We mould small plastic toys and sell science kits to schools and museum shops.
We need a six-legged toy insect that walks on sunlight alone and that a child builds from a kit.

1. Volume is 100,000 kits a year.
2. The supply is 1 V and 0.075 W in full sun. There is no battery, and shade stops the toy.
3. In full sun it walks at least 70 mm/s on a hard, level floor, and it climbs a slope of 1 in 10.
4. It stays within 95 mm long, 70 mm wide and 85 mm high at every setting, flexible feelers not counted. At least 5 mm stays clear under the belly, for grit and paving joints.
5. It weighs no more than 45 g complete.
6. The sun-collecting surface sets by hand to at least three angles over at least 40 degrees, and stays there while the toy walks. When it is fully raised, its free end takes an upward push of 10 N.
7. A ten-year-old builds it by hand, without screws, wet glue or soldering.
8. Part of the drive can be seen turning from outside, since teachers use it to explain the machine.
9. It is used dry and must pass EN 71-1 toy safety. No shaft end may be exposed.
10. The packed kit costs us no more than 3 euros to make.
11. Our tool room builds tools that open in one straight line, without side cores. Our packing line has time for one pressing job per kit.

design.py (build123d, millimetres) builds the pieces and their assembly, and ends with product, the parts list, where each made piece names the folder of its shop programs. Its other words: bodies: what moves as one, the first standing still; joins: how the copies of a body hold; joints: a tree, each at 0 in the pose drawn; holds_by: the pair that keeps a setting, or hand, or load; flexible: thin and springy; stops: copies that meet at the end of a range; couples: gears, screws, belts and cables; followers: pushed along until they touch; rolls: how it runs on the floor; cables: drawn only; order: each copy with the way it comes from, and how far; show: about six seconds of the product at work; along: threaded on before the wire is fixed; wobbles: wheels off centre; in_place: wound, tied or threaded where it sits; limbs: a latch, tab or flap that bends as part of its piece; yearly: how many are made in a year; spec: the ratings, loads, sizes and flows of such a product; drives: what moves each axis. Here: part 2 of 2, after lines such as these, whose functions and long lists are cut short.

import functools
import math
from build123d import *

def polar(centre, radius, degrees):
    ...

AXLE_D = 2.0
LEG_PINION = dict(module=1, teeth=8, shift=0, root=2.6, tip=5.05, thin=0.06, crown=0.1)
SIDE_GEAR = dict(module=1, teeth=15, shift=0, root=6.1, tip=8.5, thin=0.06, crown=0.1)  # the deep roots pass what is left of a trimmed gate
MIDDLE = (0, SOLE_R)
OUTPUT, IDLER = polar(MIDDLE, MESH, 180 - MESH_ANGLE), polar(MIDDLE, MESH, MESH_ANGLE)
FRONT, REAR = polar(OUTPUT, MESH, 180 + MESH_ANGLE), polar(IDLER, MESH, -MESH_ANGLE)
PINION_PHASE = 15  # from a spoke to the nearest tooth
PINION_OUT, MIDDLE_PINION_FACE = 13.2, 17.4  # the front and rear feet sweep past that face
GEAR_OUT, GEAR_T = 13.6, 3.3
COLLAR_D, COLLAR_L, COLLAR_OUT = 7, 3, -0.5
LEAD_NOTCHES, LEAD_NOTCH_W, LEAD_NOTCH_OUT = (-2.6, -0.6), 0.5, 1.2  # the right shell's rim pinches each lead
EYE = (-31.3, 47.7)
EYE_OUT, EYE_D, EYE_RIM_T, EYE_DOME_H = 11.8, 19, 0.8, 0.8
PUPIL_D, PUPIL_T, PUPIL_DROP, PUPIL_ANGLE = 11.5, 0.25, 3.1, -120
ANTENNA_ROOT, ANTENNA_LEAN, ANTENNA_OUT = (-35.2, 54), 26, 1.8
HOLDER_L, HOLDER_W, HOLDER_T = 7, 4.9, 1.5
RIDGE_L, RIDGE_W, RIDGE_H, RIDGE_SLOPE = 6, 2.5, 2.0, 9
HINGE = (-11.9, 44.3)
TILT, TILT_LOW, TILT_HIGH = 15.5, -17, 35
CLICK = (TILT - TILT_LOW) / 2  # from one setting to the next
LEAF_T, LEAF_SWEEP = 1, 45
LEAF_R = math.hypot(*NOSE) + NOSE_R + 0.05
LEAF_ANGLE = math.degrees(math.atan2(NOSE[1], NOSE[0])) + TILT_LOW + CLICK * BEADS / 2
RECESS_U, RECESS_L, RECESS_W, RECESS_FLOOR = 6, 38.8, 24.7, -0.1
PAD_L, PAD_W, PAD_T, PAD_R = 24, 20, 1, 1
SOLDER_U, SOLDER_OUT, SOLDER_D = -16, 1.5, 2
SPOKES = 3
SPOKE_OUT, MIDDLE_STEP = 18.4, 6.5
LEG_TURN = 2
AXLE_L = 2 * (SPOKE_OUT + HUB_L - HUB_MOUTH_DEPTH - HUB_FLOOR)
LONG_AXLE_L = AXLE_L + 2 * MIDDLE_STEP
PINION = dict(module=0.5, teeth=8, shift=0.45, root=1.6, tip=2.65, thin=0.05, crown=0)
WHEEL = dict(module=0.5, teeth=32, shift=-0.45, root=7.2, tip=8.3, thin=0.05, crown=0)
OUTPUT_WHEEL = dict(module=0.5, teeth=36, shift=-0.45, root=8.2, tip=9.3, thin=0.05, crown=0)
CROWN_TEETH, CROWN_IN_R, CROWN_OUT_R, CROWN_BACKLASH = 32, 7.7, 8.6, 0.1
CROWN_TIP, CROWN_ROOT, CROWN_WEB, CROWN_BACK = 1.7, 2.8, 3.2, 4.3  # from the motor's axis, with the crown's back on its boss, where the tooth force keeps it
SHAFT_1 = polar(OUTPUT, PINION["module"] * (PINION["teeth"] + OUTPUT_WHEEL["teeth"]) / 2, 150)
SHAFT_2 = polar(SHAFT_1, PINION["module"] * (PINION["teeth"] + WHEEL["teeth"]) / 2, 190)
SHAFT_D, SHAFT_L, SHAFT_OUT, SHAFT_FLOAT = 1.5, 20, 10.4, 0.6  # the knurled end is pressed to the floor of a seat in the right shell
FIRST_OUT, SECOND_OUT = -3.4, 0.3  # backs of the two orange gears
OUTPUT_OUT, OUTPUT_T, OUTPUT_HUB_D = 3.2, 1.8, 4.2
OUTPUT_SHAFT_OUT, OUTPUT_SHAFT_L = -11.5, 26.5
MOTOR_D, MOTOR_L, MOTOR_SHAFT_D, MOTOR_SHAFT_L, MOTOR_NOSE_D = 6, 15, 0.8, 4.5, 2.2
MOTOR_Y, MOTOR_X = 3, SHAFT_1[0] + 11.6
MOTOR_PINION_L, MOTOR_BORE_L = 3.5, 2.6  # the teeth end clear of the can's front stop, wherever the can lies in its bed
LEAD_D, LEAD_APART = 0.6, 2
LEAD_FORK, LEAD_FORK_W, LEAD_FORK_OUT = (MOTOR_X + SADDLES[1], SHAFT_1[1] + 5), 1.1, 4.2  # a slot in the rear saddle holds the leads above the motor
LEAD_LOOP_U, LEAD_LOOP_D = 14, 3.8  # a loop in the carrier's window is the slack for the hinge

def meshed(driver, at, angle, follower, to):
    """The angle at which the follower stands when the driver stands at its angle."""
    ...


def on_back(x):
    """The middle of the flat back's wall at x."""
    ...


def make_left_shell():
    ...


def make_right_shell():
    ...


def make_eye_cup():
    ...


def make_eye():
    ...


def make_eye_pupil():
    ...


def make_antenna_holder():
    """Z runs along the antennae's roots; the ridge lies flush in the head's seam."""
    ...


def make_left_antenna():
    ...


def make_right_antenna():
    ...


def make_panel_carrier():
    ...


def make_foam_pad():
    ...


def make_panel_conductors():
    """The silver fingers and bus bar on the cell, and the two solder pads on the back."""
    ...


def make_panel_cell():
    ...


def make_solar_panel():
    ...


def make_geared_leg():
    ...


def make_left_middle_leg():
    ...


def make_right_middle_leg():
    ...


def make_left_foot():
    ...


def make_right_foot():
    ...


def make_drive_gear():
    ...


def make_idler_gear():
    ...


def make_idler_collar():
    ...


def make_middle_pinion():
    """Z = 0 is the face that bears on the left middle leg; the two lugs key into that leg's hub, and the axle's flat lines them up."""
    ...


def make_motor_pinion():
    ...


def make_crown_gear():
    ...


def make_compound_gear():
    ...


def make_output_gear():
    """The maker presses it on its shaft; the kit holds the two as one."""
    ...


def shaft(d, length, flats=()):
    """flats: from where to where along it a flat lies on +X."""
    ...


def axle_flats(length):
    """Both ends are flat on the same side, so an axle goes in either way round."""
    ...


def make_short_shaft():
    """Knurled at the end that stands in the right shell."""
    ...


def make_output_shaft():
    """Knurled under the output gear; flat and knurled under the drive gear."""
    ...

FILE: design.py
def make_medium_axle():
    """Knurled at both tips."""
    return shaft(AXLE_D, AXLE_L, axle_flats(AXLE_L))


def make_long_axle():
    """Knurled at both tips."""
    return shaft(AXLE_D, LONG_AXLE_L, axle_flats(LONG_AXLE_L))


def make_motor_can():
    with BuildPart() as can:
        Cylinder(MOTOR_D / 2, MOTOR_L, align=(Align.CENTER, Align.CENTER, Align.MAX))
        fillet(can.edges().group_by(Axis.Z)[-1], 0.4)
        Cylinder(MOTOR_NOSE_D / 2, 0.5, align=(Align.CENTER, Align.CENTER, Align.MIN))
        with Locations((0, 0, -MOTOR_L)):
            Cylinder(MOTOR_D / 2 - 0.5, 0.8, mode=Mode.SUBTRACT)  # the brush cap lies inside the rim
        with Locations((0, 0, 0.5)):
            Hole(MOTOR_SHAFT_D / 2 + 0.03, MOTOR_L - 1.5)
    return can.part


def make_motor_rotor():
    with BuildPart() as rotor:
        with Locations((0, 0, MOTOR_SHAFT_L)):
            Cylinder(MOTOR_SHAFT_D / 2, MOTOR_SHAFT_L + MOTOR_L - 3, align=(Align.CENTER, Align.CENTER, Align.MAX))
        chamfer(rotor.edges().group_by(Axis.Z)[-1], 0.1)
    return rotor.part


# ---------------------------------------------------------------- places

def left(place, out, angle=0):
    """Z points to the left, X to the tail, Y up."""
    return Location((place[0], -out, place[1]), (90, 0, angle))


def right(place, out, angle=0):
    """Z points to the right, Y down; the angle is as seen from the left."""
    return Location((place[0], out, place[1]), (-90, 0, -angle))


# Tripod gait: left front, left rear and right middle stand on a foot, the other three legs are half a pitch on.
# All three axles' flats then face the tail.
LEGS = [(FRONT, SPOKE_OUT, LEG_TURN), (MIDDLE, SPOKE_OUT + MIDDLE_STEP, LEG_TURN + 180), (REAR, SPOKE_OUT, LEG_TURN)]
LEFT_FEET = [left(place, out, angle + 360 * k / SPOKES) for place, out, angle in LEGS for k in range(SPOKES)]
RIGHT_FEET = [left(place, -out, angle + 180 + 360 * k / SPOKES) for place, out, angle in LEGS for k in range(SPOKES)]

SIDE_ANGLE = meshed(LEG_PINION, FRONT, LEG_TURN + PINION_PHASE, SIDE_GEAR, OUTPUT)
SECOND_ANGLE = meshed(OUTPUT_WHEEL, OUTPUT, 0, PINION, SHAFT_1)
FIRST_ANGLE = meshed(WHEEL, SHAFT_1, SECOND_ANGLE, PINION, SHAFT_2)
CROWN_ANGLE = meshed(WHEEL, SHAFT_2, FIRST_ANGLE, PINION, SHAFT_1)
ROTOR_ANGLE = (180 - CROWN_ANGLE * CROWN_TEETH) / PINION["teeth"]

MOTOR = Location((MOTOR_X, MOTOR_Y, SHAFT_1[1]), (0, -90, 0))
ROTOR = MOTOR * Rot(0, 0, ROTOR_ANGLE)
CARRIER = Location((HINGE[0], 0, HINGE[1]), (0, -TILT, 0))
PANEL = CARRIER * Pos(RECESS_U + RECESS_L / 2, 0, RECESS_FLOOR + PAD_T)
HOLDER = Location((ANTENNA_ROOT[0], 0, ANTENNA_ROOT[1]), (0, -ANTENNA_LEAN, 0))

if __name__ == "__main__":
    geared_leg, left_foot, right_foot = make_geared_leg(), make_left_foot(), make_right_foot()
    compound_gear, short_shaft, medium_axle = make_compound_gear(), make_short_shaft(), make_medium_axle()
    eye_cup, eye, eye_pupil = make_eye_cup(), make_eye(), make_eye_pupil()
    assembly = Compound(children=[
        left((0, 0), 0) * make_right_shell(),  # Right shell-1
        left((0, 0), 0) * make_left_shell(),  # Left shell-1
        HOLDER * make_antenna_holder(),  # Antenna holder-1
        HOLDER * Location((0, -ANTENNA_OUT, -RIDGE_H - HOLDER_T)) * make_left_antenna(),  # Left antenna-1
        HOLDER * Location((0, ANTENNA_OUT, -RIDGE_H - HOLDER_T)) * make_right_antenna(),  # Right antenna-1
        *[side(EYE, 0) * eye_cup for side in (left, right)],  # Eye cup
        *[side(EYE, EYE_OUT, PUPIL_ANGLE) * eye for side in (left, right)],  # Eye
        *[side(EYE, EYE_OUT, PUPIL_ANGLE) * eye_pupil for side in (left, right)],  # Eye pupil
        CARRIER * make_panel_carrier(),  # Panel carrier-1
        CARRIER * Location((RECESS_U + RECESS_L - PAD_L / 2 - 2, 0, RECESS_FLOOR)) * make_foam_pad(),  # Foam pad-1
        PANEL * make_solar_panel(),  # Solar panel-1
        PANEL * make_panel_cell(),  # Panel cell-1
        PANEL * make_panel_conductors(),  # Panel conductors-1
        MOTOR * make_motor_can(),  # Motor can-1
        ROTOR * make_motor_rotor(),  # Motor rotor-1
        ROTOR * Location((0, 0, MOTOR_SHAFT_L - MOTOR_BORE_L)) * make_motor_pinion(),  # Motor pinion-1
        *[left(place, -SHAFT_OUT) * short_shaft for place in (SHAFT_1, SHAFT_2)],  # Short shaft
        left(SHAFT_1, -MOTOR_Y - CROWN_BACK, CROWN_ANGLE) * make_crown_gear(),  # Crown gear-1
        left(SHAFT_2, FIRST_OUT, FIRST_ANGLE) * compound_gear,  # Compound gear-1
        left(SHAFT_1, SECOND_OUT, SECOND_ANGLE) * compound_gear,  # Compound gear-2
        left(OUTPUT, OUTPUT_OUT) * make_output_gear(),  # Output gear-1
        left(OUTPUT, OUTPUT_SHAFT_OUT, SIDE_ANGLE) * make_output_shaft(),  # Output shaft-1
        left(OUTPUT, GEAR_OUT, SIDE_ANGLE) * make_drive_gear(),  # Drive gear-1
        left(IDLER, GEAR_OUT, SIDE_ANGLE) * make_idler_gear(),  # Idler gear-1
        left(IDLER, COLLAR_OUT) * make_idler_collar(),  # Idler collar-1
        *[left(place, -AXLE_L / 2, LEG_TURN) * medium_axle for place in (FRONT, REAR)],  # Medium axle
        left(MIDDLE, -LONG_AXLE_L / 2, LEG_TURN) * make_long_axle(),  # Long axle-1
        left(MIDDLE, MIDDLE_PINION_FACE, LEG_TURN) * make_middle_pinion(),  # Middle pinion-1
        *[side(place, SPOKE_OUT, LEG_TURN) * geared_leg for side in (left, right) for place in (FRONT, REAR)],  # Geared leg
        left(MIDDLE, SPOKE_OUT + MIDDLE_STEP, LEG_TURN + 180) * make_left_middle_leg(),  # Left middle leg-1
        right(MIDDLE, SPOKE_OUT + MIDDLE_STEP, LEG_TURN + 180) * make_right_middle_leg(),  # Right middle leg-1
        *[place * left_foot for place in LEFT_FEET],  # Left foot
        *[place * right_foot for place in RIGHT_FEET],  # Right foot
    ])


# ---------------------------------------------------------------- product

TEAL, YELLOW, GREEN = "#0a9a87 plastic", "#f7b512 plastic", "#259a3a plastic"
TO_LEFT, TO_RIGHT = [0, -1, 0], [0, 1, 0]
DOMED_EYE = "domed toy eye 19 mm, self-adhesive"
SOLAR_PANEL = "small solar panel 1 V 0.075 W, 38 x 24 x 2, epoxy"
SOLAR_MOTOR = "coreless solar motor 6 x 15, shaft 0.8, 1 V, 9000 rpm, starts at 0.3 V"
PANEL_VOLTS, PANEL_AMPS, PANEL_SHORT_AMPS = 1, 0.075, 0.085
MOTOR_RPM, MOTOR_NM_PER_AMP, MOTOR_IDLE_AMPS, EFFICIENCY = 9000, 0.00067, 0.015, 0.5
MOTOR_NM, MOTOR_STALL_NM = (MOTOR_NM_PER_AMP * (amps - MOTOR_IDLE_AMPS) for amps in (PANEL_AMPS, PANEL_SHORT_AMPS))
WHEEL_RATIO, OUTPUT_RATIO = WHEEL["teeth"] / PINION["teeth"], OUTPUT_WHEEL["teeth"] / PINION["teeth"]
CROWN_RATIO, SIDE_RATIO = CROWN_TEETH / PINION["teeth"], SIDE_GEAR["teeth"] / LEG_PINION["teeth"]
RATIO = CROWN_RATIO * WHEEL_RATIO ** 2 * OUTPUT_RATIO / SIDE_RATIO  # 153.6 turns of the motor for one of the legs, which is 94 mm

LEAF_MIDDLE, LEAF_ROOT_OUT = polar(HINGE, LEAF_R + LEAF_T / 2, LEAF_ANGLE), 9
LEAF_BOX = [[LEAF_MIDDLE[0] - 3.9, LEAF_MIDDLE[1] - 0.9, -LEAF_ROOT_OUT], [LEAF_MIDDLE[0] + 3.9, LEAF_MIDDLE[1] + 1.7, 0.1]]

# Each leg: its copy, its side, its axle's number
LEG_COPIES = [("Geared leg-1", "Left", 0), ("Left middle leg-1", "Left", 1), ("Geared leg-2", "Left", 2),
              ("Geared leg-3", "Right", 0), ("Right middle leg-1", "Right", 1), ("Geared leg-4", "Right", 2)]
AXLES = [("front axle", "Medium axle-1", FRONT), ("middle axle", "Long axle-1", MIDDLE), ("rear axle", "Medium axle-2", REAR)]


def xyz(vector):
    return [round(v, 3) for v in vector]


def way(place, direction):
    return xyz((place * Pos(direction)).position - place.position)


def feet(side, axle):
    return [f"{side} foot-{axle * SPOKES + k + 1}" for k in range(SPOKES)]


def axle_feet(axle):
    return feet("Left", axle) + feet("Right", axle)


def shod(leg, side, axle):
    """A leg gets its three feet before it goes on."""
    places = (LEFT_FEET if side == "Left" else RIGHT_FEET)[axle * SPOKES:]
    return {"group": f"shod {leg}", "steps": [{"put": [leg]}, *({"put": [copy], "from": way(place, (0, -1, 0)), "travel": 6} for copy, place in zip(feet(side, axle), places))]}


def put(copy, direction, travel=30):
    return {"put": [copy] if isinstance(copy, str) else copy, "from": direction, "travel": travel}


def hinge(name, place):
    return {"name": name, "type": "hinge", "on": "body", "moves": name, "at": [place[0], 0, place[1]], "axis": TO_LEFT}


def lead(colour, side, notch_x):
    """From its pad on the panel, round the loop in the window, through its notch in the back and the fork, and round into the brush cap"""
    u, y, h = RECESS_U + RECESS_L / 2 + SOLDER_U, side * SOLDER_OUT, RECESS_FLOOR + PAD_T - LEAD_D / 2
    rear, bend, in_fork, at_cap = MOTOR_X + MOTOR_L, (LEAD_FORK[1] - SHAFT_1[1]) / 2, MOTOR_Y + side * LEAD_D * 0.75, MOTOR_Y + side * LEAD_APART / 2
    loop = [((u, y, h), (1, 0, 0)), ((LEAD_LOOP_U, y, h), (1, 0, 0)), ((LEAD_LOOP_U + LEAD_LOOP_D / 2, y, h - LEAD_LOOP_D / 2), (0, 0, -1)), ((LEAD_LOOP_U, y, h - LEAD_LOOP_D), (-1, 0, 0))]
    return {"d": LEAD_D, "finish": f"{colour} plastic", "through": [
        *[["panel", xyz((CARRIER * Pos(point)).position), way(CARRIER, direction)] for point, direction in loop],
        ["body", xyz((notch_x, LEAD_NOTCH_OUT - LEAD_D * 0.6, on_back(notch_x)[1])), [0, 0, -1]],
        ["body", xyz((LEAD_FORK[0], in_fork, LEAD_FORK[1])), [1, 0, 0]],
        ["body", xyz((rear + 1, at_cap, LEAD_FORK[1])), [1, 0, 0]],
        ["body", xyz((rear + 1 + bend, at_cap, LEAD_FORK[1] - bend)), [0, 0, -1]],
        ["body", xyz((rear + 1, at_cap, SHAFT_1[1])), [-1, 0, 0]],
        ["body", xyz((rear - 0.4, at_cap, SHAFT_1[1])), [-1, 0, 0]]]}


def moulded(folder, finish, material="ABS"):
    return {"folder": folder, "material": material, "finish": finish}


def wire(folder):
    return {"folder": folder, "material": "cold-heading steel C10C", "finish": "nickel"}


product = {
    "name": "Solar bug, six-legged walker kit",
    "yearly": 100000,
    "pieces": {
        "Left shell": moulded("left_shell", TEAL),
        "Right shell": moulded("right_shell", TEAL),
        "Antenna holder": moulded("antenna_holder", TEAL),
        "Geared leg": moulded("geared_leg", TEAL),
        "Left middle leg": moulded("left_middle_leg", TEAL),
        "Right middle leg": moulded("right_middle_leg", TEAL),
        "Eye cup": moulded("eye_cup", YELLOW),
        "Panel carrier": moulded("panel_carrier", YELLOW),
        "Drive gear": moulded("drive_gear", YELLOW),
        "Idler gear": moulded("idler_gear", YELLOW),
        "Idler collar": moulded("idler_collar", YELLOW),
        "Middle pinion": moulded("middle_pinion", YELLOW),
        "Left foot": moulded("left_foot", YELLOW),
        "Right foot": moulded("right_foot", YELLOW),
        "Motor pinion": moulded("motor_pinion", "white plastic", "acetal (POM)"),
        "Crown gear": moulded("crown_gear", "#d42020 plastic", "acetal (POM)"),
        "Compound gear": moulded("compound_gear", "#f07f13 plastic", "acetal (POM)"),
        "Output gear": moulded("output_gear", "#1f5fd0 plastic", "acetal (POM)"),
        "Short shaft": wire("short_shaft"),
        "Output shaft": wire("output_shaft"),
        "Medium axle": wire("medium_axle"),
        "Long axle": wire("long_axle"),
        "Left antenna": {"folder": "left_antenna", "material": "PA6", "finish": GREEN, "flexible": True},
        "Right antenna": {"folder": "right_antenna", "material": "PA6", "finish": GREEN, "flexible": True},
        "Foam pad": {"folder": "foam_pad", "material": "foam", "finish": "white foam"},
        "Eye": {"bought": DOMED_EYE, "material": "PVC", "finish": "white plastic", "grams": 0.35},
        "Eye pupil": {"bought": DOMED_EYE, "material": "PVC", "finish": "black plastic", "grams": 0.03},
        "Solar panel": {"bought": SOLAR_PANEL, "material": "fibreglass and epoxy", "finish": "black plastic", "grams": 2.2},
        "Panel cell": {"bought": SOLAR_PANEL, "material": "silicon", "finish": "#262a33 plastic", "grams": 0.5},
        "Panel conductors": {"bought": SOLAR_PANEL, "material": "tinned copper", "finish": "tinned", "grams": 0.08},
        "Motor can": {"bought": SOLAR_MOTOR, "material": "steel, nickel plated", "finish": "nickel", "grams": 1.6},
        "Motor rotor": {"bought": SOLAR_MOTOR, "material": "stainless steel", "finish": "steel", "grams": 0.07},
    },
    "bodies": {
        "body": ["Right shell-1", "Left shell-1"],
        "panel": ["Panel carrier-1", "Foam pad-1", "Solar panel-1", "Panel cell-1", "Panel conductors-1"],
        "motor": ["Motor rotor-1", "Motor pinion-1"],
        "crown gear": ["Crown gear-1"],
        "first gear": ["Compound gear-1"],
        "second gear": ["Compound gear-2"],
        "output": ["Output shaft-1", "Output gear-1", "Drive gear-1"],
        "idler": ["Idler gear-1", "Idler collar-1"],
        **{name: [axle, *(leg for leg, _, n in LEG_COPIES if n == k), *axle_feet(k), *["Middle pinion-1"] * (place == MIDDLE)] for k, (name, axle, place) in enumerate(AXLES)},
    },
    "joins": [
        ["Left shell-1", "Right shell-1", "press"],
        ["Eye cup-1", "Left shell-1", "press"], ["Eye cup-2", "Right shell-1", "press"],
        ["Eye-1", "Eye cup-1", "glue"], ["Eye-2", "Eye cup-2", "glue"],
        ["Foam pad-1", "Panel carrier-1", "glue"], ["Solar panel-1", "Foam pad-1", "glue"], ["Panel cell-1", "Solar panel-1", "glue"],
        ["Motor can-1", "Right shell-1", "press"], ["Motor pinion-1", "Motor rotor-1", "press"],
        ["Output gear-1", "Output shaft-1", "press"], ["Drive gear-1", "Output shaft-1", "press"],
        ["Idler collar-1", "Idler gear-1", "press"], ["Short shaft-1", "Right shell-1", "press"], ["Short shaft-2", "Right shell-1", "press"],
        *[[leg, AXLES[axle][1], "press"] for leg, _, axle in LEG_COPIES],
        *[[copy, leg, "press"] for leg, side, axle in LEG_COPIES for copy in feet(side, axle)],
    ],
    "joints": [
        *[hinge(name, place) for name, _, place in AXLES],
        hinge("output", OUTPUT), hinge("idler", IDLER),
        hinge("second gear", SHAFT_1), hinge("first gear", SHAFT_2), hinge("crown gear", SHAFT_1),
        {"name": "motor", "type": "hinge", "on": "body", "moves": "motor", "at": xyz(MOTOR.position), "axis": [1, 0, 0]},
        {**hinge("panel", HINGE), "range": [round(TILT_LOW - TILT, 1), round(TILT_HIGH - TILT, 1)], "holds_by": ["Panel carrier-1", "leaf"]},
    ],
    "limbs": [{"name": "leaf", "of": "Right shell-1", "box": LEAF_BOX, "at": xyz((LEAF_MIDDLE[0], LEAF_ROOT_OUT, LEAF_MIDDLE[1])),
               "axis": xyz((-math.sin(math.radians(LEAF_ANGLE)), 0, math.cos(math.radians(LEAF_ANGLE)))), "range": [0, 2.5]}],
    "followers": [{"joint": "leaf", "between": ["leaf", "Panel carrier-1"], "toward": -1}],
    "stops": [{"joint": "panel", "at": round(end - TILT, 1), "between": ["Panel carrier-1", "Left shell-1"]} for end in (TILT_LOW, TILT_HIGH)],
    "couples": [
        {"follows": "output", "drive": "middle axle", "ratio": -1 / SIDE_RATIO, "between": ["Drive gear-1", "Middle pinion-1"]},
        {"follows": "front axle", "drive": "output", "ratio": -SIDE_RATIO, "between": ["Geared leg-1", "Drive gear-1"]},
        {"follows": "idler", "drive": "middle axle", "ratio": -1 / SIDE_RATIO, "between": ["Idler gear-1", "Middle pinion-1"]},
        {"follows": "rear axle", "drive": "idler", "ratio": -SIDE_RATIO, "between": ["Geared leg-2", "Idler gear-1"]},
        {"follows": "second gear", "drive": "output", "ratio": -OUTPUT_RATIO, "between": ["Compound gear-2", "Output gear-1"]},
        {"follows": "first gear", "drive": "second gear", "ratio": -WHEEL_RATIO, "between": ["Compound gear-1", "Compound gear-2"]},
        {"follows": "crown gear", "drive": "first gear", "ratio": -WHEEL_RATIO, "between": ["Crown gear-1", "Compound gear-1"]},
        {"follows": "motor", "drive": "crown gear", "ratio": CROWN_RATIO, "between": ["Motor pinion-1", "Crown gear-1"]},
    ],
    "drives": [{"joint": "middle axle", "by": ["Motor can-1", "Motor rotor-1"], "rated": round(MOTOR_NM * RATIO * EFFICIENCY, 4),
                "peak": round(MOTOR_STALL_NM * RATIO * EFFICIENCY, 4), "speed": round(MOTOR_RPM * 6 / RATIO)}],
    "rolls": {"along": [-1, 0, 0], "wheels": [[name, *axle_feet(k)] for k, (name, _, _) in enumerate(AXLES)], "driven_by": "middle axle", "wobbles": True},
    # One rail: the panel, 1 V and 75 mA in full sun. A stalled motor or a short gets its 85 mA and no more, so there is no fuse.
    # The red lead runs from its plus pad to the motor and the black one back to its minus pad.
    # There is no driver, brake, sensor or switch: shade stops it.
    "cables": [lead("red", 1, LEAD_NOTCHES[0]), lead("black", -1, LEAD_NOTCHES[1])],
    "order": [
        {"put": ["Right shell-1"]},
        {"group": "antennae", "steps": [{"put": ["Antenna holder-1"]}, *({"put": [f"{side} antenna-1"], "in_place": "threaded"} for side in ("Left", "Right"))]},
        put("@antennae", TO_LEFT, 60),
        put(["Short shaft-1", "Short shaft-2"], TO_LEFT),
        put("Crown gear-1", TO_LEFT),
        {"group": "motor", "steps": [{"put": ["Motor can-1", "Motor rotor-1"]}, put("Motor pinion-1", [-1, 0, 0], 6)]},
        # The motor comes wired to the panel: it drops through the carrier's window before the panel is stuck down
        {"group": "wing", "steps": [{"put": ["Panel carrier-1"]}, put("Foam pad-1", way(CARRIER, (0, 0, 1)), 6),
                                    put(["Solar panel-1", "Panel cell-1", "Panel conductors-1"], way(CARRIER, (0, 0, 1)), 6)]},
        # The pair goes in together; the leads are laid in the fork and pushed into their notches, which hold them while the body is open
        put(["@motor", "@wing"], TO_LEFT, 40),
        put("Compound gear-1", TO_LEFT),
        put("Compound gear-2", TO_LEFT),
        {"group": "output", "steps": [{"put": ["Output shaft-1"]}, put("Output gear-1", TO_RIGHT)]},
        put("@output", TO_LEFT),
        put("Idler collar-1", TO_LEFT),
        put("Left shell-1", TO_LEFT),
        put("Drive gear-1", TO_LEFT),
        put("Idler gear-1", TO_LEFT),
        # Each axle is held with its flat at its tick while its pinion slides into mesh
        put([axle for _, axle, _ in AXLES], TO_RIGHT, 50),
        put("Middle pinion-1", TO_LEFT),
        *[step for leg, side, axle in sorted(LEG_COPIES, key=lambda copy: copy[2] == 1)
          for step in (shod(leg, side, axle), put(f"@shod {leg}", TO_LEFT if side == "Left" else TO_RIGHT, 25))],
        put("Eye cup-1", TO_LEFT, 15),
        put("Eye cup-2", TO_RIGHT, 15),
        put(["Eye-1", "Eye pupil-1"], TO_LEFT, 10),
        put(["Eye-2", "Eye pupil-2"], TO_RIGHT, 10),
    ],
    "show": [
        {"move": {"panel": -2 * CLICK}, "seconds": 0.8},
        {"move": {"panel": CLICK}, "seconds": 1},
        {"move": {"middle axle": 720}, "seconds": 3.6, "steady": True},
        {"move": {"panel": 0}, "seconds": 0.6},
    ],
    "spec": {"grams": 35, "volts": PANEL_VOLTS, "watts": PANEL_VOLTS * PANEL_AMPS},
}
